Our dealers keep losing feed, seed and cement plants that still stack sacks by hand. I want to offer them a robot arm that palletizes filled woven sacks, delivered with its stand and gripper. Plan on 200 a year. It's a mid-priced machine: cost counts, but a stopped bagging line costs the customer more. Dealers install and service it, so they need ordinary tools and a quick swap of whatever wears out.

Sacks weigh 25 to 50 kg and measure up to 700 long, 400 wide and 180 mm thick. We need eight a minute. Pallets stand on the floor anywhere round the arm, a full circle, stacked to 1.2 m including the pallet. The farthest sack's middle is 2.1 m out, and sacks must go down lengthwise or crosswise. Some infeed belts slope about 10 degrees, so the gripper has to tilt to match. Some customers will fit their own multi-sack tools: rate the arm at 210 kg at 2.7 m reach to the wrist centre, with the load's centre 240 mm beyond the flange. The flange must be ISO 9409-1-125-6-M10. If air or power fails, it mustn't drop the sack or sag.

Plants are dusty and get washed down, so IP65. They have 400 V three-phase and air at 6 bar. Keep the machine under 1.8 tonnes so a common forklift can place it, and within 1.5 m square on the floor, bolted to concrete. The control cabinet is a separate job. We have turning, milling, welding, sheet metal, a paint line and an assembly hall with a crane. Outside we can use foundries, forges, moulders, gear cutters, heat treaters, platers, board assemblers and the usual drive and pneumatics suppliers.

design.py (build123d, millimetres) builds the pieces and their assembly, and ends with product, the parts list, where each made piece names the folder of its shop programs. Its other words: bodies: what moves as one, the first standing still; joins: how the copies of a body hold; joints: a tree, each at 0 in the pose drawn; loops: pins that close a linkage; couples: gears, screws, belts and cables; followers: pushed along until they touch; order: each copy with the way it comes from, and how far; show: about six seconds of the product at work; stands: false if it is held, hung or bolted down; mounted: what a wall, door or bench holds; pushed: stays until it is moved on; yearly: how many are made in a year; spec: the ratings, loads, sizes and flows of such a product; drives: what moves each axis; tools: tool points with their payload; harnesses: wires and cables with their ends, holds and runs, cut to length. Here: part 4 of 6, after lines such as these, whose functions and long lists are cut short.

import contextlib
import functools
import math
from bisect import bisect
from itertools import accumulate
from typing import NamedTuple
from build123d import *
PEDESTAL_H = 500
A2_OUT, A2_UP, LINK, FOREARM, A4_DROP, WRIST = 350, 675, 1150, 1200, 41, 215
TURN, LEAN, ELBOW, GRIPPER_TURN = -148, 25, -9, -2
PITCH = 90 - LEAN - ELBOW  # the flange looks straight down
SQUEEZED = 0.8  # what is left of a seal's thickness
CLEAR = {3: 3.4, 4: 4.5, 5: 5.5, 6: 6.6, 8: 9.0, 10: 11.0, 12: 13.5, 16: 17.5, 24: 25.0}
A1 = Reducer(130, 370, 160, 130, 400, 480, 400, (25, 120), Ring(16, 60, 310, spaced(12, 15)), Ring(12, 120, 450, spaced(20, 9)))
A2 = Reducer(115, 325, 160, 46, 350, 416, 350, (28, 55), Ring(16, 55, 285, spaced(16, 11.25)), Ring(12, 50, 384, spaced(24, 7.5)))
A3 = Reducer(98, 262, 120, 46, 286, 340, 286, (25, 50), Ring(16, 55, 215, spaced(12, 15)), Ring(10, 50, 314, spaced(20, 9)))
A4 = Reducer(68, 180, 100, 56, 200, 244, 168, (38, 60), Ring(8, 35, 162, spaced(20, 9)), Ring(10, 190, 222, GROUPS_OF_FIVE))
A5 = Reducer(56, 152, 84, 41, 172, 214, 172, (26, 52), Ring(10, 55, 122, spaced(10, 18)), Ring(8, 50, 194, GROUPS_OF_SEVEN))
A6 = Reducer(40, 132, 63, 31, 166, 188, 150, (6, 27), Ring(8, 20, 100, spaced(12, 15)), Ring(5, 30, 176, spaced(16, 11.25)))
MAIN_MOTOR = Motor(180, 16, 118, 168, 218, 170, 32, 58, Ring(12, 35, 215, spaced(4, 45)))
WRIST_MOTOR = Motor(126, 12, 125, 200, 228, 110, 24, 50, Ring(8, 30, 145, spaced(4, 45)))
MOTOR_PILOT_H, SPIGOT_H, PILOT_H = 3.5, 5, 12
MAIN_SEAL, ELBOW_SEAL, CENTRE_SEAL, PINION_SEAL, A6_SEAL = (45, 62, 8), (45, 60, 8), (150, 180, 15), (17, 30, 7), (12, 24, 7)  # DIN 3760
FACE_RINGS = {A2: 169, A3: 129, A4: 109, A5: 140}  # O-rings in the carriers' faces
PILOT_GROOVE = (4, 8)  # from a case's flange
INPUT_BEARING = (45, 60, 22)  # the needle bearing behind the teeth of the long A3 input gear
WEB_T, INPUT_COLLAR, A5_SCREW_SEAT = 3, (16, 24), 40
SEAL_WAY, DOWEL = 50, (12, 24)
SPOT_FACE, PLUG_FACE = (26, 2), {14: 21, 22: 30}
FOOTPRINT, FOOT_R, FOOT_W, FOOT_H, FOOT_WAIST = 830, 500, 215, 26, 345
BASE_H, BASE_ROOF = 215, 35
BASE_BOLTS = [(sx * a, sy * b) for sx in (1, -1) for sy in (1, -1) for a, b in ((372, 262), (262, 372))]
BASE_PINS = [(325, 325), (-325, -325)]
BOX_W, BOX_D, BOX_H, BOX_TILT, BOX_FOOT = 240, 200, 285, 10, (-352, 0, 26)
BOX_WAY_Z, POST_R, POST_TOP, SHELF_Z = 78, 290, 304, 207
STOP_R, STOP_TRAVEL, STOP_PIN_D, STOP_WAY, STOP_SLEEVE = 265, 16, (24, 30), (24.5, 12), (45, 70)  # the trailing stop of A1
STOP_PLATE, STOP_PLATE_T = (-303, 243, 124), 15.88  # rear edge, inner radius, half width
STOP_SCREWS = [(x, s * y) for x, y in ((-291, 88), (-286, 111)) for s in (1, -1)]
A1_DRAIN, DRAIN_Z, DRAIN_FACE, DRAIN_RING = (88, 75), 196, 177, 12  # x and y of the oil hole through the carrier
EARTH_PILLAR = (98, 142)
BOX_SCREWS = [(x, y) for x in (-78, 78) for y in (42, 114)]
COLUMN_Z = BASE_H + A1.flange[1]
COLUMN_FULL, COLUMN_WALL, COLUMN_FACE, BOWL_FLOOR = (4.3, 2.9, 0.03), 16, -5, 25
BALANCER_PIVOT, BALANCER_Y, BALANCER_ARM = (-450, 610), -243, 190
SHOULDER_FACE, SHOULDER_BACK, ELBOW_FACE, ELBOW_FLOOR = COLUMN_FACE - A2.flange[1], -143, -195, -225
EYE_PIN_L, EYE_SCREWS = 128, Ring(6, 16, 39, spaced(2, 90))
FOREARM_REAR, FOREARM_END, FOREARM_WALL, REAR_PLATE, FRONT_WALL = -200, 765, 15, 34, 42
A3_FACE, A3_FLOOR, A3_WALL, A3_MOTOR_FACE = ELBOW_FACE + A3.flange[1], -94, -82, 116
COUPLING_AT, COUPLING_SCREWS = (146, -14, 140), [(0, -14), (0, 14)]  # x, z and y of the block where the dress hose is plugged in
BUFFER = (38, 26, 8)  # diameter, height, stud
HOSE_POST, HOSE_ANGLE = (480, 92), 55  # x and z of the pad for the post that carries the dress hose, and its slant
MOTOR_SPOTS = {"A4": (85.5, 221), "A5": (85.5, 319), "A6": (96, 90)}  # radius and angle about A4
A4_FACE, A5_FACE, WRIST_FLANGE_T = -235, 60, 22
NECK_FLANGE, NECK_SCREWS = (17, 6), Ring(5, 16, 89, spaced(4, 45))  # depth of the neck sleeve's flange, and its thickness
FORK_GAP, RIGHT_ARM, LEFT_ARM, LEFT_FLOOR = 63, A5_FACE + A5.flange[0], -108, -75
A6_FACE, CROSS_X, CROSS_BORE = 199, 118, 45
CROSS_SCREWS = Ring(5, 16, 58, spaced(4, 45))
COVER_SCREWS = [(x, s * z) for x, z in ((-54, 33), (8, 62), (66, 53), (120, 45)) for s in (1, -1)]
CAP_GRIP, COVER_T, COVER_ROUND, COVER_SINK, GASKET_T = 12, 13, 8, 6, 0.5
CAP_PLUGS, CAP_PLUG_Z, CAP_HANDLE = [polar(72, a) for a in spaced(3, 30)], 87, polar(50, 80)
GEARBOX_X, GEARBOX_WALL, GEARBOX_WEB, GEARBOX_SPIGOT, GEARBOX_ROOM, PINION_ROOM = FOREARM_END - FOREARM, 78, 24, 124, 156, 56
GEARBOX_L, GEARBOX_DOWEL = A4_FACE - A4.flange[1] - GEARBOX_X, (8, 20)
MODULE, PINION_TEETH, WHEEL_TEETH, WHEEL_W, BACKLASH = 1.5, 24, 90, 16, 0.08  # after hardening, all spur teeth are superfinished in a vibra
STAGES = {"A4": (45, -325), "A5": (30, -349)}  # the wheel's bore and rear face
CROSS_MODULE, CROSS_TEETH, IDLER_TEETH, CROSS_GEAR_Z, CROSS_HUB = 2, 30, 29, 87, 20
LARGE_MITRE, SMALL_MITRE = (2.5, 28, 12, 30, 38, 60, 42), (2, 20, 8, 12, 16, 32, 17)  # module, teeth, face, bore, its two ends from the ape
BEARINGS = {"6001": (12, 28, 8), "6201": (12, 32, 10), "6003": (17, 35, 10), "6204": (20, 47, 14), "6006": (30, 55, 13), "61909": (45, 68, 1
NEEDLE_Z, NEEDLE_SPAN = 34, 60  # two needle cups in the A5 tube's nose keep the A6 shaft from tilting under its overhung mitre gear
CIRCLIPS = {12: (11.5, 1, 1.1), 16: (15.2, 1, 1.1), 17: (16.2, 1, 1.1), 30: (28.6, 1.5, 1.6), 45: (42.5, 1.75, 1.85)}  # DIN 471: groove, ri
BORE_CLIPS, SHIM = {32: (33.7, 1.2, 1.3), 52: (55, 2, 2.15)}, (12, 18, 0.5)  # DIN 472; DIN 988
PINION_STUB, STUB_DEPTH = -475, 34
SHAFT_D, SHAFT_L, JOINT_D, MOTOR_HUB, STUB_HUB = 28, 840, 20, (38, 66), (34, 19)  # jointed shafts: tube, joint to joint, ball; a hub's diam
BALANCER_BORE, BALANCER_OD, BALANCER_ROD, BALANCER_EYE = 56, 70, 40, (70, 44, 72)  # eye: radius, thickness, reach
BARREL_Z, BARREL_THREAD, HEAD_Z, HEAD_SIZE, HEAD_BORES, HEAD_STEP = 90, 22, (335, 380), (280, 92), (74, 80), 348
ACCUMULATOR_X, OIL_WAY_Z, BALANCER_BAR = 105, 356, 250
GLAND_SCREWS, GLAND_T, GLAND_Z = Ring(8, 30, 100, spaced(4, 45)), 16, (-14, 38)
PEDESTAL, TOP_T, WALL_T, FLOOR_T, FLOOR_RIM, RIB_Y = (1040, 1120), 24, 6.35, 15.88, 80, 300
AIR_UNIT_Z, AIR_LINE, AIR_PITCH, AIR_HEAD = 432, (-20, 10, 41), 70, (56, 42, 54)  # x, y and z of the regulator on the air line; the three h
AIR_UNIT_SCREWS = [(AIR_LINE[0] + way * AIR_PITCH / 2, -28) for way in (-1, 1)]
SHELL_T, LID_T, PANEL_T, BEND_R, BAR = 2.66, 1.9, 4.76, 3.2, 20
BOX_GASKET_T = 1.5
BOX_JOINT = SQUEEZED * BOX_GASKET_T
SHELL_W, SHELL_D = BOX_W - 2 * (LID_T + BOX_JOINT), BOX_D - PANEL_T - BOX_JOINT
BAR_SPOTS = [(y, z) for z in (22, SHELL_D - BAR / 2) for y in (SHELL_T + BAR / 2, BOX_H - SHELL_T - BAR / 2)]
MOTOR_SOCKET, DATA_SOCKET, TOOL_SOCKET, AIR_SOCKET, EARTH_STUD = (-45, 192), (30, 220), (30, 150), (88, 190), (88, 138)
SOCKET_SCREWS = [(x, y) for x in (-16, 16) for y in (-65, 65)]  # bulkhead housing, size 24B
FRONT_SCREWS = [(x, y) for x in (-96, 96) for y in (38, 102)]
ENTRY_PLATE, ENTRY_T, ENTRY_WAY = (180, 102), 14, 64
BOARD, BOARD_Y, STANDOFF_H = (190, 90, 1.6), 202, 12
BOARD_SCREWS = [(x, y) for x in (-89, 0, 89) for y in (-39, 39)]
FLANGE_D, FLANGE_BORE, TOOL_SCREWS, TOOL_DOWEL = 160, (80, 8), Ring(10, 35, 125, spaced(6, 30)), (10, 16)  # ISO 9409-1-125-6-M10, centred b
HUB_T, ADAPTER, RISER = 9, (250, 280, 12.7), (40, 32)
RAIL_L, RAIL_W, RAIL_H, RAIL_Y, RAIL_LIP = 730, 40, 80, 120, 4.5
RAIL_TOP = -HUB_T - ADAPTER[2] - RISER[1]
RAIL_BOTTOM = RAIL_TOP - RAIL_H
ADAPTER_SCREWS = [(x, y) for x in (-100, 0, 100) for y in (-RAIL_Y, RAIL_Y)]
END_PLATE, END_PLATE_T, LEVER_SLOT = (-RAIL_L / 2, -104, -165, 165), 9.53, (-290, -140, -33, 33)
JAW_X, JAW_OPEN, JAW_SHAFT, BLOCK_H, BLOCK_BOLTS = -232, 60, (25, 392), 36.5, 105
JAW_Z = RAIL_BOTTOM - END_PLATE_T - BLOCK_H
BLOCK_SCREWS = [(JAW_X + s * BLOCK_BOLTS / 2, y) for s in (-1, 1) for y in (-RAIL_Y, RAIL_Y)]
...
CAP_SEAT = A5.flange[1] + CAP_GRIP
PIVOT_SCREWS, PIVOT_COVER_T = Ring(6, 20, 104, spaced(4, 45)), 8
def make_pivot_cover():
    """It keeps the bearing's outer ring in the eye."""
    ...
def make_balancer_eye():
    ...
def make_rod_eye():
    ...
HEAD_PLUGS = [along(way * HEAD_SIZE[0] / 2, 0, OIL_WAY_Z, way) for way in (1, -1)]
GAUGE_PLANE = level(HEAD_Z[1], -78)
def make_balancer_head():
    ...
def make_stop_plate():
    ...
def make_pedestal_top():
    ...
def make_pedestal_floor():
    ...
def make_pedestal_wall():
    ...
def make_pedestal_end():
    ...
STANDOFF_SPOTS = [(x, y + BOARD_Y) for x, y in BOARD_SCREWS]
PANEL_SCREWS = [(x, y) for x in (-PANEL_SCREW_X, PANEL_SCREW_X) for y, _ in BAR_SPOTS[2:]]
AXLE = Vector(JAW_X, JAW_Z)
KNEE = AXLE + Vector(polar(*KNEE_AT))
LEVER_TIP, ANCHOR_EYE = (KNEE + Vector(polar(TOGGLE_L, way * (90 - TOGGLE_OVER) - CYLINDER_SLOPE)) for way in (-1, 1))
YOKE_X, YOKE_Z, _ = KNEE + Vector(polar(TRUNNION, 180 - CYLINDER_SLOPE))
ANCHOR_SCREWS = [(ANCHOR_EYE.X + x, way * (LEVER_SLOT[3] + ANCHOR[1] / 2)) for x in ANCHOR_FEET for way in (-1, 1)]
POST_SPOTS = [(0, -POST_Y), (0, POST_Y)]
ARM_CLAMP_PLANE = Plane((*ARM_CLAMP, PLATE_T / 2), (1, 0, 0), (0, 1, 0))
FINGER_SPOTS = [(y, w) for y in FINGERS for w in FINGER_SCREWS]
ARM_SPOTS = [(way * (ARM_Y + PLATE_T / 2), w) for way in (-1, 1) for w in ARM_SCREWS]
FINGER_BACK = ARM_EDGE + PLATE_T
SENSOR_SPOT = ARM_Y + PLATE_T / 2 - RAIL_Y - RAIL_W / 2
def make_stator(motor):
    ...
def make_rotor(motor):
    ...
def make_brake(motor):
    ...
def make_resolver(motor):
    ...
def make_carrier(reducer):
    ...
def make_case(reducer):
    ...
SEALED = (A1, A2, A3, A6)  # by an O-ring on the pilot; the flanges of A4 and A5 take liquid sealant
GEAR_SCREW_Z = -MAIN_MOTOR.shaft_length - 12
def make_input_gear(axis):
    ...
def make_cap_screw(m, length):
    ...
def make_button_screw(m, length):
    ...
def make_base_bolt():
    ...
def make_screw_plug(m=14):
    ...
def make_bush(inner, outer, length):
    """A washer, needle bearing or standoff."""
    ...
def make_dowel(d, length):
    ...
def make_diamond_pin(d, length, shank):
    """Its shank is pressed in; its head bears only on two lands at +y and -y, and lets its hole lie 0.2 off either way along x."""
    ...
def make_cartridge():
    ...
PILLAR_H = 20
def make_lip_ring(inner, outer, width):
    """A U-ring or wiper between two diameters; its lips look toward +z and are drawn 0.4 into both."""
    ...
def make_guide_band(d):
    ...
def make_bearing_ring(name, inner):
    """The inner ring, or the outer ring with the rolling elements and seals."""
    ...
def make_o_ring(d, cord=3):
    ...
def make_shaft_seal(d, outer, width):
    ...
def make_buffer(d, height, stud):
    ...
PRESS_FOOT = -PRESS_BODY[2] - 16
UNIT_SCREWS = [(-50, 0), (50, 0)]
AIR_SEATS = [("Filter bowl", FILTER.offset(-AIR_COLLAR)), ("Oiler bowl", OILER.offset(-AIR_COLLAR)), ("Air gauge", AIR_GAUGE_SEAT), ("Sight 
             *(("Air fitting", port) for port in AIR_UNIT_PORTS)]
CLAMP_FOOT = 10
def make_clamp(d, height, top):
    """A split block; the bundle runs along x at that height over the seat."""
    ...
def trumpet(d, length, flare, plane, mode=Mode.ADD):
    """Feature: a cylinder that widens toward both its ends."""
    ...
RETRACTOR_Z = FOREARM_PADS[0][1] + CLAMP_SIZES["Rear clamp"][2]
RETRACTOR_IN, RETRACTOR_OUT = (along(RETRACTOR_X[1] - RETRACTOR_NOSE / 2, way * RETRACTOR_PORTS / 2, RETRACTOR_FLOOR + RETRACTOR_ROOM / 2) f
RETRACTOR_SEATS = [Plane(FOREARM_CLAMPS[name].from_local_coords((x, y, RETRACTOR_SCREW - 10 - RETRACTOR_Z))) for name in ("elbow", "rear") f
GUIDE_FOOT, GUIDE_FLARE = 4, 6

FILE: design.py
def make_hose_guide():
    """A split tube on a saddle that fits the gear housing; y points to the wrist, and x up."""
    ahead, up = GUIDE_AT
    line = Plane((up, ahead, GUIDE_OUT), (0, 0, 1), (*polar(1, 90 + GUIDE_SLOPE), 0))
    with BuildPart() as guide:
        slab(oblong(-14, up + 14, -50, 40, 8), -10, GUIDE_OUT - HOSE_WAY / 2 - 1)
        trumpet(HOSE_WAY + 8, GUIDE_L, GUIDE_FLARE, line)
        trumpet(HOSE_WAY, GUIDE_L, GUIDE_FLARE, line, Mode.SUBTRACT)
        bore(A4.outer, -GUIDE_L, GUIDE_L, across(z=-A4.outer / 2))
        bore(CLEAR[8], -10, GUIDE_FOOT)
        bore(14, GUIDE_FOOT, 2 * GUIDE_OUT)
    return guide.part


SACK_L, SACK_END, SACK_SLUMP, SACK_SIDE = 680, 120, 0.5, (209, 30)  # its length, the part over which each end rounds off, how far the filling has run to the near end, and x and z of its folds
SACK_RIBS = [(0, 44, 106, -42, -48), (44, 44, 105, -33, -43), (76, 43, 102, -5, -33), (100, 42, 99, 2, -22), (135, 40, 92, 2, -9),
             (175, 36, 76, 4, 1), (200, 32, 55, 16, 15)]  # x; z of the seam, the top, and the underside on and between the fingers


def make_sack():
    """It lies on the fingers at z = 0, bulges between them and sags between their tips."""
    def section(y):
        full = max(math.sqrt(1 - max(1 - (SACK_L / 2 - abs(y)) / SACK_END, 0) ** 2.4), 0.04)
        free = math.sin(math.pi * min(abs(y) - FINGERS[-1], FINGER_PITCH / 2) / FINGER_PITCH) ** 2
        upper = [(x, seam + (top - seam) * full * (1 - SACK_SLUMP * (y / SACK_L - 0.5) ** 2)) for x, seam, top, _, _ in SACK_RIBS]
        lower = [(x, seam + (held + (sagging - held) * free - seam) * full) for x, seam, _, held, sagging in SACK_RIBS]
        skins = [[Vector(-x, z) for x, z in (SACK_SIDE, *half[:0:-1])] + [Vector(p) for p in (*half, SACK_SIDE)] for half in (upper, lower)]
        return Face(Wire([Edge.make_spline(skin, parameters=list(range(len(skin)))) for skin in skins]))
    stations = [FINGER_PITCH * k / 4 for k in range(12)] + [SACK_L / 2 - back for back in (27, 12, 3, 0)]
    with BuildPart() as sack:
        blend([(y, section(y)) for y in sorted({way * y for y in stations for way in (-1, 1)})], side())
    return sack.part


O_RINGS = {**{f"A{k} O-ring": reducer.pilot - 5 for k, reducer in zip((1, 2, 3, 6), SEALED)}, "Gland O-ring": BALANCER_BORE - 5, "Drain O-ring": DRAIN_RING,
           "Rear barrel O-ring": HEAD_BORES[0] - 5, "Front barrel O-ring": HEAD_BORES[1] - 5, "Sleeve O-ring": CROSS_BORE - 5,
           **{f"A{k} face O-ring": d for k, d in enumerate(FACE_RINGS.values(), 2)}}


# ---------------------------------------------------------------- where each copy sits, in the order of assembly
BASE = Pos(0, 0, PEDESTAL_H)
COLUMN = BASE * Rot(0, 0, TURN)
ARM = COLUMN * Pos(A2_OUT, 0, A2_UP) * Rot(0, LEAN, 0)
FORE = ARM * Pos(0, 0, LINK) * Rot(0, ELBOW, 0)
HAND = FORE * Pos(FOREARM, 0, -A4_DROP)
SWING = HAND * Rot(0, PITCH, 0)
GRIP = Pos((SWING * Pos(WRIST, 0, 0)).position) * Rot(0, 0, GRIPPER_TURN)
BOX = BASE * BOX_PLANE.location
BALANCER_LINE = Vector(A2_OUT - BALANCER_PIVOT[0], A2_UP - BALANCER_PIVOT[1]) + Vector(polar(BALANCER_ARM, 180 - LEAN))
BALANCER = COLUMN * Pos(BALANCER_PIVOT[0], BALANCER_Y, BALANCER_PIVOT[1]) * Rot(0, math.degrees(math.atan2(BALANCER_LINE.X, BALANCER_LINE.Y)), 0)
ROD = BALANCER * Pos(0, 0, BALANCER_LINE.length)
UP, DOWN, FLIP = (0, 0, 1), (0, 0, -1), Rot(180, 0, 0)
PLACES, BODIES, JOINS, ORDER, HINGES = {}, {"base": []}, [], [], {}
BENCHES = [ORDER]
MOTOR_LIFT = 480  # clear of the well in the column


def at(frame, plane=Plane.XY, z=0.0, turn=0.0):
    return frame * plane.location * Location((0, 0, z), (0, 0, turn))


def point(place, *xyz):
    return [round(v, 3) for v in (place * Pos(*xyz)).position]


def heading(place, way=UP):
    return [round(v, 6) for v in (place * Pos(*way)).position - place.position]


def named(piece, body, place):
    PLACES.setdefault(piece, []).append(place)
    BODIES.setdefault(body, []).append(f"{piece}-{len(PLACES[piece])}")
    return BODIES[body][-1]


def put(piece, body, places, way=UP, travel=60, join=None):
    """One step: copies that come from that way of their own. join: (copy, kind)."""
    places = places if isinstance(places, list) else [places]
    names = [named(piece, body, place) for place in places]
    BENCHES[-1].append({"put": names, "from": heading(places[0], way), "travel": travel})
    JOINS.extend([name, *join] for name in names if join)
    return names[0]


def put_sideways(piece, body, places, travel, outward):
    """Copies that are brought in from the side, one by one, before they go home. outward: the way out for each place."""
    for place in places:
        BENCHES[-1].append({"put": [named(piece, body, place)], "path": [heading(place, (0, 0, travel)), [round(v, 3) for v in outward(place)]]})


def put_unit(parts, way=UP, travel=60):
    """One step: the (piece, body, place) parts of a bought unit."""
    names = [named(*part) for part in parts]
    BENCHES[-1].append({"put": names, "from": heading(parts[0][2], way), "travel": travel})
    return names


@contextlib.contextmanager
def group(name, place, way=UP, travel=100):
    """What is put inside is built on a bench first."""
    BENCHES.append([])
    yield
    steps = BENCHES.pop()
    BENCHES[-1] += [{"group": name, "steps": steps}, {"put": ["@" + name], "from": heading(place, way), "travel": travel}]


def fasten(kind, m, length, body, place, points, lift=3):
    return put(f"{kind} M{m}x{length}", body, [place * Pos(x, y) for x, y in points], travel=length + lift)


def fasten_ring(kind, ring, body, place, lift=3):
    return fasten(kind, ring.m, ring.length, body, place, spots(ring), lift)


def bearing(name, place, shaft_body, housing_body, way=UP, travel=60, on=None, seat=None):
    """on, seat: the copies that its rings are pressed on and in."""
    rings = put_unit([(f"Bearing {name} inner ring", shaft_body, place), (f"Bearing {name} outer ring", housing_body, place)], way, travel)
    JOINS.extend([ring, host, "press"] for ring, host in zip(rings, (on, seat)) if host)


def circlip(d, body, place, z, way, source=None, travel=20):
    return put(f"Circlip {d}", body, place * Pos(0, 0, z - CIRCLIPS[d][1] * (way < 0)), source or (0, 0, way), travel)


def key(d, body, place, z):
    put(f"Key for {d}", body, place * Pos(0, 0, z), (1, 0, 0), 12)


def reducer_unit(axis, reducer, case, carrier, *more):
    """case, carrier and the input: (body, place)."""
    put_unit([(f"{axis} reducer {part}", *where) for part, where in zip(("case", "carrier", "input"), (case, carrier, *more))])
    if reducer in SEALED:
        put(f"{axis} O-ring", case[0], case[1] * Pos(0, 0, reducer.flange[1] + sum(PILOT_GROOVE) / 2), travel=reducer.length)
    if reducer in FACE_RINGS:
        put(f"{axis} face O-ring", carrier[0], carrier[1] * Pos(0, 0, 1.2), DOWN, 20)
    if reducer is A1:
        put("Drain O-ring", carrier[0], carrier[1] * Pos(*A1_DRAIN, 1.2), DOWN, 20)


def dowel(body, place, reducer, host):
    put("Dowel 12x24", body, place * Pos(reducer.carrier_screws.pcd / 2, 0, -DOWEL[1] / 2), travel=20, join=(host, "press"))


def motor_unit(axis, size, body, place, rotor_turn=0.0):
    MOTORS[axis] = place, put_unit([(f"{size} motor stator", body, place), (f"{size} motor rotor", f"{axis} rotor", place * Rot(0, 0, rotor_turn)),
                                    (f"{size} motor brake", body, place), (f"{size} motor resolver", body, place)], travel=80)
    HINGES[f"{axis} rotor"] = body, place


def main_motor(axis, body, place):
    with group(f"{axis} motor", place, travel=MOTOR_LIFT):
        motor_unit(axis, "Main", body, place)
        put(f"{axis} reducer input", f"{axis} rotor", place, DOWN)
        fasten("Screw", 10, 30, f"{axis} rotor", place * Pos(0, 0, GEAR_SCREW_Z) * FLIP, [(0, 0)])
    fasten_ring("Screw", MAIN_MOTOR.screws, body, place * Pos(0, 0, MAIN_MOTOR.flange), MOTOR_LIFT)


def mitre_gear(mitre, body, place):
    name = put("Large mitre gear" if mitre is LARGE_MITRE else "Small mitre gear", body, place, DOWN, 40)
    circlip(mitre[3], body, place, mitre[4], -1)
    return name


def meshed(turn, teeth, other, direction=0.0):
    """The turn of a gear that lies in that direction and meshes with this one."""
    return direction + 180 + 180 / other - (turn - direction) * teeth / other


def slope(start, finish):
    return math.degrees(math.atan2(finish.Y - start.Y, finish.X - start.X))


def clamp(name, piece, body, place, screwed=True):
    CLAMPS[name] = put(piece, body, place, travel=30), place * along(z=CLAMP_SIZES[piece][1]).location
    if screwed:
        fasten("Screw", 6, 20, body, at(place, z=CLAMP_FOOT), CLAMP_SCREWS, CLAMP_SIZES[piece][1] + 25)


def hose_holder(name, piece, body, place):
    turn, [(_, middle, way), *_] = HOLDERS[piece]
    CLAMPS[name] = put(piece, body, place, travel=30), at(place, Plane(middle, z_dir=way))
    foot = at(place, z=CLAMP_FOOT, turn=turn)
    covered = {"Rail clamp": 2, "Hose clamp": 1}.get(piece, 0)  # so many screws lie under the ring
    put_sideways("Screw M6x20", body, [foot * Pos(*spot) for spot in CLAMP_SCREWS[:covered]], 21, lambda screw: (screw.position - foot.position) * 1.5)
    for spot in CLAMP_SCREWS[covered:]:
        fasten("Screw", 6, 20, body, foot, [spot], 80)


MOTORS, MITRES, CLAMPS, JAWS = {}, {}, {}, {}

# Pedestal, MAG welded
WALLS = Pos(0, 0, FLOOR_T)
put("Pedestal floor", "base", Location())
put("Pedestal wall", "base", [at(WALLS, side(y + WALL_T / 2)) for y in (-RIB_Y, RIB_Y)], join=("Pedestal floor-1", "weld"))
put("Pedestal wall", "base", [at(WALLS * Rot(0, 0, a), side(WALL_T - PEDESTAL[1] / 2)) for a in (0, 180)], join=("Pedestal floor-1", "weld"))
put("Pedestal end", "base", [at(WALLS, along(way * (PEDESTAL[0] / 2 - WALL_T), way=way)) for way in (-1, 1)], (0, 1, 0), PEDESTAL_H, ("Pedestal floor-1", "weld"))
put("Pedestal top", "base", BASE * Pos(0, 0, -TOP_T))
JOINS += [["Pedestal top-1", wall, "weld"] for wall in BODIES["base"][1:-1]]  # the ribs are reached through the windows
for piece, spot in zip(("Dowel 20x50", "Diamond pin"), BASE_PINS):
    put(piece, "base", at(BASE, level(-22, *spot), turn=45), join=("Pedestal top-1", "press"))

# A1: the reducer's case is screwed under the column, its carrier to the base
with group("foot", BASE):
    put("Column", "column", COLUMN)
    for plane in (A1_MOTOR_PLANE, A2_MOTOR_PLANE):
        put("Shaft seal", "column", at(COLUMN, plane, MAIN_SEAL[2] - MOTOR_SEAT[1][1]) * FLIP, DOWN, 30, ("Column-1", "press"))
    put("Centre seal", "column", at(COLUMN, z=COLUMN_Z + PILOT_H + CENTRE_SEAL[2] + 1) * FLIP, UP, 40, ("Column-1", "press"))
    with group("A1 reducer", BASE, DOWN):
        reducer_unit("A1", A1, ("column", at(COLUMN, z=BASE_H)), ("base", at(BASE, z=BASE_H)))
    fasten_ring("Painted screw", A1.case_screws, "column", at(COLUMN, z=BASE_H + A1.flange[0]) * FLIP)
    with group("base frame", BASE, DOWN, 150):
        put("Base", "base", BASE)
        dowel("base", at(BASE, z=BASE_H), A1, "Base-1")
        put("Drain plug", "base", at(BASE, BASE_DRAIN))
        with group("trailing stop", BASE, travel=130):  # the dog on the A1 case pushes it to the end of its track, 2 degrees past the range
            put("Stop pin", "A1 stop", BASE * Pos(-STOP_R, 0))
            put("Stop sleeve", "A1 stop", BASE * Pos(-STOP_R, 0, POST_TOP - STOP_SLEEVE[1] - 8), travel=100, join=("Stop pin-1", "press"))
        put("Stop plate", "base", at(BASE, z=POST_TOP))
        fasten("Screw", 10, 35, "base", at(BASE, z=POST_TOP + STOP_PLATE_T), STOP_SCREWS)
    fasten_ring("Screw", A1.carrier_screws, "base", at(BASE, ROOF_SEAT))
for piece, z in (("Washer M24", FOOT_H), ("Base bolt", FOOT_H + 4)):
    put_sideways(piece, "base", [BASE * Pos(x, y, z) for x, y in BASE_BOLTS], 60, lambda place: (place.position.X, place.position.Y, 0))
put("Large oil plug", "column", at(COLUMN, A1_FILLER), travel=MOTOR_LIFT)
for plane in (A1_CARTRIDGE, A2_CARTRIDGE):
    put("Gauge cartridge", "column", at(COLUMN, plane), travel=45)
main_motor("A1", "column", at(COLUMN, A1_MOTOR_PLANE, turn=-90))
clamp("well", "Arm clamp", "column", at(COLUMN, COLUMN_CLAMPS[0]))
clamp("spine", "Arm clamp", "column", at(COLUMN, COLUMN_CLAMPS[1]))

# A2: case on the link arm, carrier on the column
dowel("column", at(COLUMN, A2_PLANE), A2, "Column-1")
with group("link arm", ARM, (0, -1, 0), 150):
    put("Link arm", "link", ARM)
    for plane in SHOULDER_BUFFERS:
        put("Buffer", "link", at(ARM, plane), travel=20)
    with group("A2 reducer", ARM, (0, 1, 0)):
        reducer_unit("A2", A2, ("link", at(ARM, side(COLUMN_FACE))), ("column", at(COLUMN, A2_PLANE)))
    fasten_ring("Painted screw", A2.case_screws, "link", at(ARM, side(COLUMN_FACE), A2.flange[0]) * FLIP)
    dowel("link", at(ARM, ELBOW_PLANE), A3, "Link arm-1")
    clamp("shoulder", "Tall arm clamp", "link", at(ARM, LINK_CLAMPS[0]))
    put("Gauge cartridge", "link", at(ARM, A3_CARTRIDGE), travel=80)
fasten_ring("Painted screw", A2.carrier_screws, "column", at(COLUMN, A2_MOTOR_PLANE, -SPOT_FACE[1]))
main_motor("A2", "column", at(COLUMN, A2_MOTOR_PLANE, turn=-90))

# Balancer: only the eye is welded, to the cap; the cap is screwed on the barrel, and the gland clamps the barrel in the head.
# The rod drives 0.25 l of oil into the two accumulators. At full stroke 250 bar on 1206 mm2 pull with 30 kN, which takes 5600 N m off A2
EYE_SIDE, GLAND = Plane((0, 0, 0), UP, (0, -1, 0)), at(BALANCER, z=HEAD_Z[1])
with group("balancer", BALANCER, (-1, 0, 0), 300):
    put("Balancer barrel", "balancer", BALANCER)
    for piece, (_, z0, z1), way in zip(("Rear barrel O-ring", "Front barrel O-ring"), BARREL_RINGS, (DOWN, UP)):
        put(piece, "balancer", at(BALANCER, z=(z0 + z1) / 2), way, 270)
    put("Balancer head", "balancer", BALANCER, DOWN, 300)
    with group("cap", BALANCER, DOWN, 40):
        eye = at(BALANCER, EYE_SIDE)
        put("Balancer cap", "balancer", BALANCER)
        put("Balancer eye", "balancer", eye, (-1, 0, 0), join=("Balancer cap-1", "weld"))
        bearing("22208", at(COLUMN, TAIL_PLANE, PIVOT_COLLAR), "column", "balancer", on="Pivot pin-1", seat="Balancer eye-1")
        put("Pivot spacer", "column", at(COLUMN, TAIL_PLANE), DOWN)
        put("Pivot cover", "balancer", at(eye, z=BALANCER_EYE[1] / 2))
        fasten_ring("Button screw", PIVOT_SCREWS, "balancer", at(eye, z=BALANCER_EYE[1] / 2 + PIVOT_COVER_T))
        put("Breather", "balancer", at(BALANCER, VENT), travel=20)
    with group("piston", BALANCER, travel=300):
        put("Piston rod", "balancer rod", ROD)
        for (piece, (_, z, _)), way in zip(PISTON_GROOVES.items(), (DOWN, UP)):
            put(piece, "balancer rod", at(ROD, z=z), way, 30)
    with group("gland", BALANCER, travel=320):
        put("Balancer gland", "balancer", GLAND)
        put("Gland O-ring", "balancer", at(GLAND, z=sum(BALANCER_GLAND.grooves[0][1:]) / 2), DOWN, 30)
        put("Rod seal", "balancer", at(GLAND, z=GLAND_GROOVES["Rod seal"][2]) * FLIP, DOWN, 30)
        put("Rod wiper", "balancer", at(GLAND, z=GLAND_GROOVES["Rod wiper"][1]), UP, 30)
        put("Rod guide band", "balancer", at(GLAND, z=GLAND_GROOVES["Rod guide band"][1]), DOWN, 30)
    fasten_ring("Screw", GLAND_SCREWS, "balancer", at(GLAND, z=GLAND_T))
    with group("rod eye", ROD, travel=50):
        eye, half = at(ROD, EYE_SIDE), BEARINGS["22205"][2] / 2
        put("Rod eye", "balancer rod", eye)
        bearing("22205", at(eye, z=-half), "link", "balancer rod", seat="Rod eye-1")
        put("Bore circlip 52", "balancer rod", at(eye, z=half), travel=20)
        for place in (eye, eye * FLIP):
            put("Eye spacer", "link", at(place, z=half), travel=20)
    for plane in HEAD_PLUGS:
        put("Filling valve", "balancer", at(BALANCER, plane))
    put("Pressure gauge", "balancer", at(BALANCER, GAUGE_PLANE), travel=20)
    put("Accumulator", "balancer", [BALANCER * Pos(way * ACCUMULATOR_X, 0, HEAD_Z[0]) for way in (-1, 1)], DOWN, 15)
put("Pivot pin", "column", at(COLUMN, TAIL_PLANE), travel=130, join=("Column-1", "press"))
put("Eye pin", "link", at(ARM, EYE_PLANE), travel=180)
fasten_ring("Screw", EYE_SCREWS, "link", at(ARM, EYE_PLANE, 5))

# A3: case on the forearm, carrier on the link arm
WRIST_DOWEL = Pos(0, A4.case_screws.pcd / 2, -GEARBOX_DOWEL[1] / 2)
with group("forearm", FORE, (0, 1, 0)):
    put("Forearm", "forearm", FORE)
    put("Elbow seal", "forearm", at(FORE, side(A3_FLOOR), -INPUT_SEAT), join=("Forearm-1", "press"))
    put("Input bearing", "forearm", at(FORE, side(A3_FLOOR), -INPUT_BEARING[2] - 1), join=("Forearm-1", "press"))
    for plane in A3_PLUGS:
        put("Oil plug", "forearm", at(FORE, plane), travel=20)
    put("Dowel 8x20", "forearm", at(FORE, FOREARM_END_PLANE) * WRIST_DOWEL, travel=20, join=("Forearm-1", "press"))
    for plane in ELBOW_BUFFERS:
        put("Buffer", "forearm", at(FORE, plane), travel=20)
    with group("A3 reducer", FORE, (0, -1, 0)):
        reducer_unit("A3", A3, ("forearm", at(FORE, across(y=ELBOW_FACE))), ("link", at(ARM, ELBOW_PLANE)))
    fasten_ring("Painted screw", A3.case_screws, "forearm", at(FORE, across(y=ELBOW_FACE), A3.flange[0]) * FLIP)
fasten_ring("Painted screw", A3.carrier_screws, "link", at(ARM, ELBOW_SEAT))
put("Large oil plug", "link", [at(ARM, plane) for plane in (ELBOW_SEAT, *SHOULDER_PLUGS)], travel=220)
main_motor("A3", "forearm", at(FORE, A3_MOTOR_PLANE, turn=180))
clamp("recess", "Arm clamp", "link", at(ARM, LINK_CLAMPS[1]))
for name, piece in (("elbow", "Elbow clamp"), ("rear", "Rear clamp")):  # the retractor lies on these two, and its screws hold them
    clamp(name, piece, "forearm", at(FORE, FOREARM_CLAMPS[name]), screwed=False)
RETRACTOR = at(FORE, z=RETRACTOR_Z)
CLAMPS["dress"] = put("Hose retractor", "forearm", RETRACTOR), at(RETRACTOR, RETRACTOR_IN)
put(f"Screw M6x{RETRACTOR_SCREW}", "forearm", [at(RETRACTOR, seat) for seat in RETRACTOR_SEATS], travel=2 * RETRACTOR_SCREW)
hose_holder("post", "Hose post", "forearm", at(FORE, level(HOSE_POST[1], HOSE_POST[0])))
COUPLING = at(FORE, COUPLING_PLANE)
put("Coupling block", "forearm", COUPLING)
fasten("Screw", 6, 20, "forearm", at(COUPLING, z=8), COUPLING_SCREWS)

# Wrist: A4 by its hollow input, A5 by a tube inside that, A6 by a shaft inside the tube.
# A4 and A5 have a spur stage; A6 has all its ratio in its reducer, so that its slender train carries 6.5 N m (peak 16)
NECK = at(HAND, along(way=-1))
A5_INPUT = at(HAND, across(), turn=180 / LARGE_MITRE[1])
FIRST_TURN = PITCH + 180 / SMALL_MITRE[1]
IDLER_TURN = meshed(FIRST_TURN, CROSS_TEETH, IDLER_TEETH)
SECOND_TURN = meshed(IDLER_TURN, IDLER_TEETH, CROSS_TEETH)
CROSS = {"first cross shaft": at(SWING, side(), turn=FIRST_TURN), "second cross shaft": at(SWING, across(CROSS_X, way=-1), turn=SECOND_TURN)}
IDLER = at(SWING, across(CROSS_X / 2, way=-1), turn=IDLER_TURN)
A6_INPUT = at(SWING, along(CROSS_X), turn=180 / SMALL_MITRE[1] - SECOND_TURN)
SHAFT_TURNS = {"A6": 180, **{axis: meshed(180, WHEEL_TEETH, PINION_TEETH, MOTOR_SPOTS[axis][1]) for axis in STAGES}}
SHAFTS = {axis: at(HAND, along(0, *spot), turn=SHAFT_TURNS[axis]) for axis, spot in SHAFT_SPOTS.items()}
REAR_JOINT = FOREARM_REAR - FOREARM + MOTOR_HUB[1]
A6_TUBE = at(HAND * Pos(REAR_JOINT, *SHAFT_SPOTS["A6"]) * Rot(0, A6_TILT, 0), along(), turn=SHAFT_TURNS["A6"])
for axis, place in SHAFTS.items():  # the front hubs lie in the forearm's end, where the wrist's stubs slide into them
    motor_hub = ("Motor hub", f"{axis} rotor", at(place, z=REAR_JOINT) * FLIP)
    if axis in STAGES:
        put_unit([motor_hub, ("Shaft tube", f"{axis} rotor", at(place, z=REAR_JOINT)), ("Pinion hub", f"{axis} rotor", at(place, z=PINION_STUB - STUB_HUB[1]))], travel=1000)
    else:
        parts = [motor_hub, ("Shaft tube", "A6 tube", A6_TUBE), ("A6 hub", "A6 shaft", at(NECK, z=A6_STUB + STUB_HUB[1]) * FLIP)]
        ORDER.append({"put": [named(*part) for part in parts], "path": [heading(place, (0, 0, 200)), heading(A6_TUBE, (0, 0, 800))]})
    motor = at(FORE, WRIST_MOTOR_PLANES[axis], turn=180 * (axis == "A6"))
    motor_unit(axis, "Wrist", "forearm", motor, 180 * (axis != "A6") - SHAFT_TURNS[axis])
    fasten_ring("Screw", WRIST_MOTOR.screws, "forearm", at(motor, z=WRIST_MOTOR.flange))
HINGES.update({"A4 input": ("forearm", NECK), "A5 input": ("wrist", A5_INPUT), "A5 tube": ("wrist", NECK), "A6 input": ("swing", A6_INPUT), "A6 shaft": ("forearm", NECK), "A6 tube": ("forearm", A6_TUBE * FLIP),
               "idler": ("swing", IDLER), **{name: ("swing", place) for name, place in CROSS.items()}})

with group("wrist", HAND, (1, 0, 0)):
    put("Wrist body", "wrist", HAND)
    put("Shaft seal", "wrist", at(HAND, side(), A5_FACE - SUPPORT_DEPTH + MAIN_SEAL[2]) * FLIP, DOWN, 30, ("Wrist body-1", "press"))
    bearing("61909", at(HAND, side(), A5_FACE - BEARINGS["61909"][2]), "swing", "wrist", seat="Wrist body-1")
    put("Oil plug", "wrist", at(HAND, HUB_PLUG), travel=20)
    with group("neck", NECK, travel=240):
        put("A5 tube", "A5 tube", NECK)
        put("Neck sleeve", "wrist", NECK, travel=320, join=("Wrist body-1", "press"))
        for z, way in ((NECK_FRONT, DOWN), (NECK_REAR - 13, UP)):
            bearing("6006", at(NECK, z=z), "A5 tube", "wrist", way, 150, "A5 tube-1", "Neck sleeve-1")
        circlip(30, "A5 tube", NECK, *A5_CLIPS[1], travel=130)
        key(30, "A5 tube", NECK, LARGE_KEY)
        MITRES["A5 tube"] = mitre_gear(LARGE_MITRE, "A5 tube", NECK)
        for depth in (NEEDLE_SPAN, 0):
            put("Needle bearing", "A5 tube", at(NECK, z=NEEDLE_Z + depth), DOWN, 60 + depth, ("A5 tube-1", "press"))
        with group("inner shaft", NECK, DOWN, 400):
            put("A6 shaft", "A6 shaft", NECK)
            circlip(12, "A6 shaft", NECK, *A6_CLIPS[0], DOWN, 30)
            key(12, "A6 shaft", NECK, SMALL_KEY)
            MITRES["A6 shaft"] = mitre_gear(SMALL_MITRE, "A6 shaft", NECK)
    fasten_ring("Screw", NECK_SCREWS, "wrist", at(NECK, NECK_SCREW_SEAT))
    with group("A4 reducer", NECK, travel=200):
        reducer_unit("A4", A4, ("forearm", at(HAND, A4_PLANE)), ("wrist", at(HAND, A4_PLANE)), ("A4 input", NECK))
    collar = at(HAND, A4_PLANE, -WRIST_FLANGE_T) * FLIP
    put_sideways("Painted screw M8x35", "wrist", [collar * Pos(*spot) for spot in spots(A4.carrier_screws)], 38, lambda place: place.position - collar.position)
    for (d, x), axis, body in zip(STAGES.values(), STAGES, ("A4 input", "A5 tube")):
        if axis == "A5":
            circlip(d, body, NECK, -x - WHEEL_W, -1, UP, 90)
            key(d, body, NECK, -x - WHEEL_W / 2)
        put(f"{axis} wheel", body, at(NECK, z=-x - WHEEL_W), travel=180)
        circlip(d, body, NECK, -x, 1, travel=160)
    with group("gear housing", NECK, travel=200):
        housing = at(HAND, along(GEARBOX_X))
        put("Gear housing", "forearm", housing)
        put("Dowel 8x20", "forearm", at(housing, z=GEARBOX_L) * WRIST_DOWEL, travel=20, join=("Gear housing-1", "press"))
        for plane, _, _ in GEARBOX_PLUGS:
            put("Oil plug", "forearm", at(housing, plane), travel=20)
        for axis in STAGES:
            place, body, hosts = SHAFTS[axis], f"{axis} rotor", (f"{axis} pinion-1", "Gear housing-1")
            with group(f"{axis} pinion", place, travel=200):
                put(f"{axis} pinion", body, place)
                bearing("6204", at(place, z=GEARBOX_X + GEARBOX_WALL - BEARINGS["6204"][2]), body, "forearm", DOWN, 130, *hosts)
            put("Pinion seal", "forearm", at(place, z=GEARBOX_X + 22 - PINION_SEAL[2]), DOWN, 70, ("Gear housing-1", "press"))
            bearing("6003", at(place, z=GEARBOX_X), body, "forearm", DOWN, 60, *hosts)
            circlip(17, body, place, GEARBOX_X, -1, travel=50)
            key(15, body, place, pinion_shaft(axis).keys[0][1])
    put("A6 shaft seal", "forearm", at(NECK, z=A6_BEARING[0] - 4) * FLIP, DOWN, 80, ("Gear housing-1", "press"))
    circlip(12, "A6 shaft", NECK, *A6_CLIPS[2], UP, 70)
    put("Shim", "A6 shaft", at(NECK, z=A6_BEARING[0] - SHIM[2]), travel=70)  # the two shims are chosen to set the mitre gears' backlash
    bearing("6201", at(NECK, z=A6_BEARING[0]), "A6 shaft", "forearm", UP, 70, "A6 shaft-1", "Gear housing-1")
    put("Shim", "A6 shaft", at(NECK, z=A6_BEARING[1]))
    circlip(12, "A6 shaft", NECK, *A6_CLIPS[3], travel=60)
    put("Bore circlip 32", "forearm", at(NECK, z=A6_BEARING[1]))
    key(12, "A6 shaft", NECK, A6_SHAFT.keys[1][1])
fasten_ring("Screw", A4.case_screws, "forearm", at(HAND, along(A4_FACE - A4.flange[0])))
put("Gauge cartridge", "wrist", at(HAND, A4_CARTRIDGE), travel=30)
put("Swing housing", "swing", SWING, (1, 0, 0), 220)
for (body, place), plane in zip(CROSS.items(), CROSS_PLANES):
    with group(body, place, travel=110):
        shaft = put("Cross shaft", body, place)
        sleeve = put("Cross sleeve", "swing", at(SWING, plane, LEFT_FLOOR), travel=90)
        for z, way in ((CROSS_NOSE, DOWN), (CROSS_SPAN[1], UP)):
            bearing("6201", at(place, z=z), body, "swing", way, on=shaft, seat=sleeve)
        for _, z in CROSS_SHAFT.keys:
            key(12, body, place, z)
        MITRES[body] = mitre_gear(SMALL_MITRE, body, place)
        put("Sleeve O-ring", "swing", at(place, z=sum(CROSS_GROOVE) / 2), DOWN, 70)
    fasten_ring("Screw", CROSS_SCREWS, "swing", at(SWING, plane, CROSS_END + LEFT_FLOOR))
    put("Cross gear", body, place)
    circlip(12, body, place, CROSS_GEAR_END, 1)
put("Idler pin", "swing", IDLER, join=("Swing housing-1", "press"))
with group("idler", IDLER, travel=40):
    put("Idler", "idler", IDLER)
    for z, way in ((CROSS_GEAR_Z, DOWN), (CROSS_GEAR_END - 8, UP)):
        bearing("6001", at(IDLER, z=z), "swing", "idler", way, seat="Idler-1")
circlip(12, "swing", IDLER, CROSS_GEAR_END, 1)
put("Gauge cartridge", "swing", at(SWING, A5_CARTRIDGE))
for plane in WRIST_BUFFERS:
    put("Wrist buffer", "swing", at(SWING, plane), travel=20)
put("Cover gasket", "swing", at(SWING, side(LEFT_ARM)))
put("Wrist cover", "swing", at(SWING, side(LEFT_ARM), SQUEEZED * GASKET_T))
fasten("Painted screw", 6, 20, "swing", at(SWING, side(LEFT_ARM), SQUEEZED * GASKET_T + COVER_T - COVER_SINK), COVER_SCREWS)
with group("A5 reducer", A5_INPUT):
    reducer_unit("A5", A5, ("swing", at(SWING, A5_PLANE)), ("wrist", at(HAND, A5_PLANE)), ("A5 input", A5_INPUT))
    MITRES["A5 input"] = mitre_gear(LARGE_MITRE, "A5 input", A5_INPUT)
fasten_ring("Screw", A5.carrier_screws, "wrist", at(HAND, A5_PLANE, A5_SCREW_SEAT))
put("Wrist cap", "swing", at(SWING, A5_PLANE))
fasten_ring("Painted screw", A5.case_screws, "swing", at(SWING, A5_PLANE, CAP_SEAT))
put("Oil plug", "swing", [at(SWING, SWING_BOSS), *(at(SWING, A5_PLANE, CAP_PLUG_Z) * Pos(*spot) for spot in CAP_PLUGS)])
for plane, _, _ in SWING_PLUGS:
    put("Oil plug", "swing", at(SWING, plane), travel=20)
with group("A6 reducer", A6_INPUT):
    reducer_unit("A6", A6, ("swing", at(SWING, A6_PLANE)), ("flange", at(GRIP, z=FLANGE_T)), ("A6 input", A6_INPUT))
    MITRES["A6 input"] = mitre_gear(SMALL_MITRE, "A6 input", A6_INPUT)
fasten_ring("Painted screw", A6.case_screws, "swing", at(SWING, A6_PLANE, A6.flange[0]) * FLIP)
put("Tool flange", "flange", GRIP, DOWN)
fasten_ring("Screw", A6.carrier_screws, "flange", at(GRIP, z=FLANGE_SINK[1]) * FLIP)

# Connection box with the resolver board, and the air service unit
PANEL = at(BOX, z=BOX_D - PANEL_T)
with group("box", BOX):
    put("Box shell", "base", BOX)
    put("Box bar", "base", [BOX * Pos(0, y, z) for y, z in BAR_SPOTS], (1, 0, 0), BOX_W, ("Box shell-1", "weld"))
    put("Standoff", "base", [BOX * Pos(x, y) for x, y in STANDOFF_SPOTS], DOWN, 20, ("Box shell-1", "press"))
ENTRY = at(BOX, z=SHELL_T + SQUEEZED * GASKET_T)
put("Entry gasket", "base", at(BOX, z=SHELL_T), travel=BOX_D)
CLAMPS["entry"] = put("Cable entry", "base", ENTRY, travel=BOX_D), ENTRY * Pos(0, BOX_WAY_Z, ENTRY_T / 2)
fasten("Screw", 8, 30, "base", at(ENTRY, z=ENTRY_T), BOX_SCREWS)
put("Earth pillar", "base", BOX * Pos(*EARTH_PILLAR, SHELL_T), travel=BOX_D)  # it draws the shell onto the base, on faces kept free of paint
BOND_SCREW = fasten("Screw", 8, 12, "base", at(BOX, z=SHELL_T + PILLAR_H), [EARTH_PILLAR])
put("Resolver board", "base", BOX * Pos(0, BOARD_Y, STANDOFF_H), travel=BOX_D)
fasten("Screw", 3, 8, "base", BOX * Pos(0, BOARD_Y, STANDOFF_H + BOARD[2]), BOARD_SCREWS)
put("Panel gasket", "base", [BOX * Pos(0, y, SHELL_D) for y, _ in BAR_SPOTS[2:]])
with group("panel", BOX):
    put("Socket panel", "base", PANEL)
    put("Motor socket", "base", PANEL * Pos(*MOTOR_SOCKET, PANEL_T))
    fasten("Screw", 4, 8, "base", PANEL * Pos(*MOTOR_SOCKET, PANEL_T + 4), SOCKET_SCREWS)
    for piece, spot in (("Data socket", DATA_SOCKET), ("Tool socket", TOOL_SOCKET), ("Air bulkhead", AIR_SOCKET)):
        put(piece, "base", PANEL * Pos(*spot, PANEL_T))
    EARTH_SCREW = fasten("Screw", 6, 20, "base", PANEL * Pos(*EARTH_STUD) * FLIP, [(0, 0)])
fasten("Button screw", 6, 16, "base", at(PANEL, z=PANEL_T), PANEL_SCREWS)
put("Nut M6", "base", PANEL * Pos(*EARTH_STUD, PANEL_T + 1), travel=25)
AIR_UNIT = at(WALLS, along(-PEDESTAL[0] / 2, 0, AIR_UNIT_Z, -1))
put_unit([("Air unit", "base", AIR_UNIT), *((piece, "base", at(AIR_UNIT, seat)) for piece, seat in AIR_SEATS)])
fasten("Screw", 6, 10, "base", at(AIR_UNIT, z=4), AIR_UNIT_SCREWS)

# Gripper
HALVES = {"left": GRIP, "right": GRIP * Rot(0, 0, 180)}
RAIL_FACE = -RAIL_Y - RAIL_W / 2
JUNCTION = GRIP * Pos(-235, -RAIL_Y, RAIL_TOP)
VALVES = GRIP * Pos(40, RAIL_Y, RAIL_BOTTOM) * Rot(0, 180, 0)
SENSOR_BRACKET = GRIP * Pos(SENSOR_X, RAIL_FACE, RAIL_BOTTOM + RAIL_W / 2 - 18) * Rot(0, 0, 180)
SENSOR = SENSOR_BRACKET * Pos(0, SENSOR_SPOT, SENSOR_ANGLE[2])
RAIL_CLAMPS = [("rail", "Rail clamp", across(RAIL_CLAMP_X, RAIL_TOP - RAIL_W / 2, RAIL_FACE, -1)), ("tool", "Hose clamp", across(HOSE_CLAMP_X, RAIL_TOP - RAIL_H / 2, RAIL_FACE, -1))]


def slot_nuts(seats_):
    """Nuts slide in from the rails' left ends, under screw seats (thread, x, y, z, the way the face looks)."""
    for m, x, y, z, way in sorted(seats_, key=lambda seat: -seat[1]):
        put(f"Slot nut M{m}", "flange", at(GRIP, Plane((x, y, z), (1, 0, 0), way), -RAIL_LIP), (-1, 0, 0), RAIL_L / 2 + x + 20)


put("Dowel 10x16", "flange", GRIP * Pos(TOOL_SCREWS.pcd / 2, 0, -TOOL_DOWEL[1] / 2), DOWN, 20, ("Tool flange-1", "press"))
with group("gripper", GRIP, DOWN):
    put("Rail", "flange", [half * Pos(0, -RAIL_Y, RAIL_TOP - RAIL_H / 2) for half in HALVES.values()])
    RAILS = BODIES["flange"][-2:]
    slot_nuts([*((8, x, y, RAIL_TOP, UP) for x, y in ADAPTER_SCREWS), *((8, s * x, y, RAIL_BOTTOM, DOWN) for x, y in BLOCK_SCREWS + END_SCREWS for s in (1, -1)),
               *((5, *point(GRIP.inverse() * unit, x, 0, 0), way) for unit, way in ((JUNCTION, UP), (VALVES, DOWN)) for x, _ in UNIT_SCREWS),
               *((6, *point(at(Pos(), seat, turn=HOLDERS[piece][0]), *spot), (0, -1, 0)) for _, piece, seat in RAIL_CLAMPS for spot in CLAMP_SCREWS),
               (8, SENSOR_X, RAIL_FACE, RAIL_BOTTOM + RAIL_W / 2, (0, -1, 0))])
    for rail, place in zip(RAILS, PLACES["Rail"]):
        for way in (-1, 1):
            put("Rail cap", "flange", at(place, along(way * RAIL_L / 2, way=way)), travel=20, join=(rail, "press"))
    for hand, half in HALVES.items():
        jaw, barrel, rod, press, lower, upper = (f"{hand} {part}" for part in ("jaw", "cylinder", "rod", "press", "lower links", "upper links"))
        under, pivot = at(half, z=RAIL_BOTTOM - END_PLATE_T), half * Pos(JAW_X, 0, JAW_Z)
        cylinder = half * Pos(YOKE_X, 0, YOKE_Z) * Rot(0, 90 + CYLINDER_SLOPE, 0)
        pin, knee, anchor = (at(half, across(p.X, p.Y, way=-1)) for p in (LEVER_TIP, KNEE, ANCHOR_EYE))
        with group(f"{hand} end", half, DOWN, 220):
            put("End plate", "flange", under)
            put("Cylinder bracket", "flange", [at(half, level(RAIL_BOTTOM, YOKE_X), turn=angle) for angle in (0, 180)], travel=100)
            fasten("Screw", 8, 16, "flange", half * Pos(YOKE_X, 0, RAIL_BOTTOM + YOKE_T), YOKE_SCREWS)
            with group(barrel, half, travel=200):  # with its piston home, the knee stands past centre: no load on the fingers opens the jaw, with or without air
                ram = put_unit([("Jaw cylinder", barrel, cylinder), ("Jaw piston", rod, cylinder)])
                put("Jaw rod end", rod, at(cylinder, z=TRUNNION))
                for body, y, far in zip((lower, upper), LINK_Y, (LEVER_TIP, ANCHOR_EYE)):
                    for way in (-1, 1):
                        place = at(knee, z=way * (y + TOGGLE_T / 2) - TOGGLE_T / 2, turn=slope(KNEE, far))
                        with group(f"{body} {way + 1}", knee, (0, 0, way), 30):
                            link = put("Toggle link", body, place)
                            put("Toggle bush", body, [place * Pos(x, 0) for x in (0, TOGGLE_L)], travel=12, join=(link, "press"))
                put("Knee pin", rod, knee, travel=70)
                circlip(TOGGLE_PIN, rod, knee, -PIN_GRIPS["Knee pin"], -1, travel=8)
                for way, place in ((-1, anchor), (1, anchor * FLIP)):
                    put("Toggle spacer", "flange", at(place, z=PIN_GRIPS["Knee pin"]), travel=12)
                    put("Toggle post", "flange", half * Pos(ANCHOR_EYE.X, way * ANCHOR_SCREWS[1][1], RAIL_BOTTOM), (0, way, 0), 30)
                anchor_pin = put("Anchor pin", "flange", anchor, travel=120)
                JOINS.append([circlip(TOGGLE_PIN, "flange", anchor, -PIN_GRIPS["Anchor pin"], -1, travel=8), anchor_pin, "snap"])
            fasten("Screw", 8, 25, "flange", under * FLIP, ANCHOR_SCREWS)
            for way in (-1, 1):
                put("Shoulder screw", barrel, at(cylinder, across(y=way * (YOKE_W / 2 + YOKE_T + 0.1), way=way)), travel=20)
        fasten("Screw", 8, 20, "flange", under * FLIP, END_SCREWS)
        bridge = half * Pos(PRESS_X, 0, RAIL_BOTTOM + PRESS_POST[1])
        put("Press post", "flange", [bridge * Pos(x, y, -PRESS_POST[1]) for x, y in POST_SPOTS], travel=100)
        with group(press, half, travel=220):
            presser = put_unit([("Press cylinder", "flange", bridge), ("Press piston", press, bridge)])
            put("Press bridge", "flange", bridge)
            fasten("Screw", 6, 20, "flange", at(bridge, z=END_PLATE_T), PRESS_SCREWS)
        fasten("Screw", 8, 90, "flange", at(bridge, z=END_PLATE_T), POST_SPOTS)
        put("Press plate", press, at(bridge, z=PRESS_FOOT) * FLIP)
        fasten("Button screw", 6, 16, press, at(bridge, z=PRESS_FOOT - PRESS_PLATE[2]) * FLIP, PRESS_SCREWS)
        with group(jaw, half, DOWN):
            axle = at(pivot, side(), turn=180)
            shaft = put("Jaw axle", jaw, axle)
            for y, way in ((LEVER_T + 0.2 - LINK_Y[0], UP), (LINK_Y[0] - 0.2, DOWN)):
                put("Jaw lever", jaw, at(pivot, side(y), turn=slope(AXLE, LEVER_TIP)), way, 210, (shaft, "weld"))
            for way in (-1, 1):
                block = under * Pos(JAW_X, way * RAIL_Y) * FLIP
                JOINS.append([put_unit([("Pillow block", "flange", block), ("Pillow block ring", jaw, block)], (0, -way, 0), 110)[1], shaft, "clamp"])
                key(JAW_SHAFT[0], jaw, axle, -way * ARM_KEY)
                arm = at(pivot, side(way * (ARM_Y + PLATE_T / 2) + PLATE_T / 2))
                put("Jaw arm", jaw, arm, (0, 0, -way), 30, (shaft, "clamp"))
                fasten("Screw", 6, 25, jaw, at(arm, ARM_CLAMP_PLANE), [(0, 0)])
            put("Finger carrier", jaw, at(pivot, along(ARM_EDGE)))
            fasten("Button screw", 6, 25, jaw, at(pivot, along(FINGER_BACK)), ARM_SPOTS)
            put("Finger", jaw, [at(pivot, side(y + PLATE_T / 2)) for y in FINGERS], (1, 0, 0))
            fasten("Button screw", 6, 25, jaw, at(pivot, along(ARM_EDGE, way=-1)), FINGER_SPOTS)
        put("Thick washer", "flange", [under * FLIP * Pos(x, y, 15) for x, y in BLOCK_SCREWS], travel=10)
        fasten("Screw", 8, 40, "flange", under * FLIP * Pos(0, 0, 19), BLOCK_SCREWS)
        put("Lever pin", jaw, pin, travel=50)
        circlip(TOGGLE_PIN, jaw, pin, -PIN_GRIPS["Lever pin"], -1, travel=8)
        JAWS[hand] = dict(half=half, pivot=pivot, cylinder=cylinder, pin=pin, knee=knee, anchor=anchor, ram=ram, presser=presser, press=bridge)
    put("Riser", "flange", [half * Pos(0, -RAIL_Y, RAIL_TOP + RISER[1] / 2) for half in HALVES.values()])
    put("Adapter plate", "flange", at(GRIP, z=-HUB_T - ADAPTER[2]))
    fasten("Button screw", 8, 55, "flange", at(GRIP, z=-HUB_T), ADAPTER_SCREWS)
    put("Adapter hub", "flange", GRIP)
fasten_ring("Screw", TOOL_SCREWS, "flange", at(GRIP, z=-HUB_T - ADAPTER[2]) * FLIP)
for piece, unit in (("Valve block", VALVES), ("Junction box", JUNCTION)):
    put(piece, "flange", unit, travel=30)
    fasten("Screw", 5, 16, "flange", at(unit, z=6), UNIT_SCREWS)
put("Sensor bracket", "flange", SENSOR_BRACKET, (0, 1, 0))
fasten("Screw", 8, 16, "flange", at(SENSOR_BRACKET, across(0, 18, SENSOR_ANGLE[2])), [(0, 0)])
put("Jaw sensor", "flange", SENSOR)
put("Name plate", "flange", at(GRIP, across(NAME_PLATE_X, RAIL_TOP - RAIL_H / 2, RAIL_FACE, -1)))
fasten("Button screw", 4, 6, "flange", at(PLACES["Name plate"][0], z=NAME_PLATE[2]), NAME_SCREWS)
for name, piece, seat in RAIL_CLAMPS:
    hose_holder(name, piece, "flange", at(GRIP, seat))
HOSE_GUIDE = at(HAND * along(GEARBOX_X).location, GUIDE_SEAT)
put("Hose guide", "forearm", HOSE_GUIDE, travel=20)
fasten("Screw", 8, 16, "forearm", at(HOSE_GUIDE, z=GUIDE_FOOT), [(0, 0)], 2 * GUIDE_OUT)
for way in (1, -1):
    lid = at(BOX, along(way * (BOX_W - LID_T) / 2 - LID_T / 2))
    put("Lid gasket", "base", at(BOX, along(way * (SHELL_W + BOX_JOINT) / 2 - BOX_GASKET_T / 2)), (0, 0, way))
    put("Box lid", "base", lid, (0, 0, way))
    fasten("Button screw", 6, 12, "base", at(BOX, along(way * BOX_W / 2, way=way)), [(way * y, z) for y, z in BAR_SPOTS])
put("Front gasket", "base", at(PANEL, z=PANEL_T))
put("Front cover", "base", at(PANEL, z=PANEL_T + BOX_JOINT))
fasten("Button screw", 6, 12, "base", at(PANEL, z=PANEL_T + BOX_JOINT + LID_T), FRONT_SCREWS)
put("Motor plug", "base", PANEL * Pos(*MOTOR_SOCKET, PANEL_T))
put_sideways("Sack", "sack", [at(GRIP, z=JAW_Z + FINGER_TOP)], 60, lambda place: heading(place, (0, -SACK_L - 40, 0)))


def copies(name, piece):
    return [place * piece for place in PLACES[name]]


if __name__ == "__main__":
    assembly = Compound(children=[
        PLACES["Pedestal floor"][0] * make_pedestal_floor(),  # Pedestal floor-1
        *copies("Pedestal wall", make_pedestal_wall()),  # Pedestal wall
        *copies("Pedestal end", make_pedestal_end()),  # Pedestal end
        PLACES["Pedestal top"][0] * make_pedestal_top(),  # Pedestal top-1
        PLACES["Dowel 20x50"][0] * make_dowel(20, 50),  # Dowel 20x50-1
        PLACES["Diamond pin"][0] * make_diamond_pin(20, 50, 22),  # Diamond pin-1
        PLACES["Column"][0] * make_column(),  # Column-1
        *copies("Shaft seal", make_shaft_seal(*MAIN_SEAL)),  # Shaft seal
        PLACES["Centre seal"][0] * make_shaft_seal(*CENTRE_SEAL),  # Centre seal-1
        PLACES["A1 reducer case"][0] * make_case(A1),  # A1 reducer case-1
        PLACES["A1 reducer carrier"][0] * make_carrier(A1),  # A1 reducer carrier-1
        PLACES["A1 O-ring"][0] * make_o_ring(O_RINGS["A1 O-ring"]),  # A1 O-ring-1
        PLACES["Drain O-ring"][0] * make_o_ring(O_RINGS["Drain O-ring"]),  # Drain O-ring-1
        *copies("Painted screw M12x120", make_cap_screw(12, 120)),  # Painted screw M12x120
        PLACES["Base"][0] * make_base(),  # Base-1
        *copies("Dowel 12x24", make_diamond_pin(*DOWEL, DOWEL[1] / 2)),  # Dowel 12x24
        PLACES["Drain plug"][0] * make_screw_plug(),  # Drain plug-1
        PLACES["Stop pin"][0] * make_stop_pin(),  # Stop pin-1
        PLACES["Stop sleeve"][0] * make_bush(STOP_PIN_D[1] - 0.4, *STOP_SLEEVE),  # Stop sleeve-1
        PLACES["Stop plate"][0] * make_stop_plate(),  # Stop plate-1
        *copies("Screw M10x35", make_cap_screw(10, 35)),  # Screw M10x35
        *copies("Screw M16x60", make_cap_screw(16, 60)),  # Screw M16x60
        *copies("Washer M24", make_bush(25, 44, 4)),  # Washer M24
        *copies("Base bolt", make_base_bolt()),  # Base bolt
        *copies("Large oil plug", make_screw_plug(22)),  # Large oil plug
        *copies("Gauge cartridge", make_cartridge()),  # Gauge cartridge
        *copies("Main motor stator", make_stator(MAIN_MOTOR)),  # Main motor stator
        *copies("Main motor rotor", make_rotor(MAIN_MOTOR)),  # Main motor rotor
        *copies("Main motor brake", make_brake(MAIN_MOTOR)),  # Main motor brake
        *copies("Main motor resolver", make_resolver(MAIN_MOTOR)),  # Main motor resolver
        PLACES["A1 reducer input"][0] * make_input_gear("A1"),  # A1 reducer input-1
        *copies("Screw M10x30", make_cap_screw(10, 30)),  # Screw M10x30
        *copies("Screw M12x35", make_cap_screw(12, 35)),  # Screw M12x35
        *copies("Arm clamp", make_clamp(*CLAMP_SIZES["Arm clamp"])),  # Arm clamp
        *copies("Screw M6x20", make_cap_screw(6, 20)),  # Screw M6x20

        PLACES["Link arm"][0] * make_link_arm(),  # Link arm-1
        *copies("Buffer", make_buffer(*BUFFER)),  # Buffer
        PLACES["A2 reducer case"][0] * make_case(A2),  # A2 reducer case-1
        PLACES["A2 reducer carrier"][0] * make_carrier(A2),  # A2 reducer carrier-1
        PLACES["A2 O-ring"][0] * make_o_ring(O_RINGS["A2 O-ring"]),  # A2 O-ring-1
        PLACES["A2 face O-ring"][0] * make_o_ring(O_RINGS["A2 face O-ring"]),  # A2 face O-ring-1
        *copies("Painted screw M12x50", make_cap_screw(12, 50)),  # Painted screw M12x50
        PLACES["Tall arm clamp"][0] * make_clamp(*CLAMP_SIZES["Tall arm clamp"]),  # Tall arm clamp-1
        *copies("Painted screw M16x55", make_cap_screw(16, 55)),  # Painted screw M16x55
        PLACES["A2 reducer input"][0] * make_input_gear("A2"),  # A2 reducer input-1
        PLACES["Balancer barrel"][0] * make_balancer_barrel(),  # Balancer barrel-1
        PLACES["Rear barrel O-ring"][0] * make_o_ring(O_RINGS["Rear barrel O-ring"]),  # Rear barrel O-ring-1
        PLACES["Front barrel O-ring"][0] * make_o_ring(O_RINGS["Front barrel O-ring"]),  # Front barrel O-ring-1
        PLACES["Balancer head"][0] * make_balancer_head(),  # Balancer head-1
        PLACES["Balancer cap"][0] * make_balancer_cap(),  # Balancer cap-1
        PLACES["Balancer eye"][0] * make_balancer_eye(),  # Balancer eye-1
        PLACES["Bearing 22208 inner ring"][0] * make_bearing_ring("22208", inner=True),  # Bearing 22208 inner ring-1
        PLACES["Bearing 22208 outer ring"][0] * make_bearing_ring("22208", inner=False),  # Bearing 22208 outer ring-1
        PLACES["Pivot spacer"][0] * make_bush(40.2, 50, PIVOT_COLLAR),  # Pivot spacer-1
        PLACES["Pivot cover"][0] * make_pivot_cover(),  # Pivot cover-1
        *copies("Button screw M6x20", make_button_screw(6, 20)),  # Button screw M6x20
        PLACES["Breather"][0] * make_screw_plug(8),  # Breather-1
        PLACES["Piston rod"][0] * make_piston_rod(),  # Piston rod-1
        PLACES["Piston seal"][0] * make_lip_ring(BALANCER_BORE - 10, BALANCER_BORE, 7),  # Piston seal-1
        PLACES["Piston guide band"][0] * make_guide_band(PISTON_GROOVES["Piston guide band"][0]),  # Piston guide band-1
        PLACES["Balancer gland"][0] * make_balancer_gland(),  # Balancer gland-1
        PLACES["Gland O-ring"][0] * make_o_ring(O_RINGS["Gland O-ring"]),  # Gland O-ring-1
        PLACES["Rod seal"][0] * make_lip_ring(BALANCER_ROD, BALANCER_ROD + 10, 7),  # Rod seal-1
        PLACES["Rod wiper"][0] * make_lip_ring(BALANCER_ROD, BALANCER_ROD + 8, 3.8),  # Rod wiper-1
        PLACES["Rod guide band"][0] * make_guide_band(BALANCER_ROD + 0.04),  # Rod guide band-1
        *copies("Screw M8x30", make_cap_screw(8, 30)),  # Screw M8x30
        PLACES["Rod eye"][0] * make_rod_eye(),  # Rod eye-1
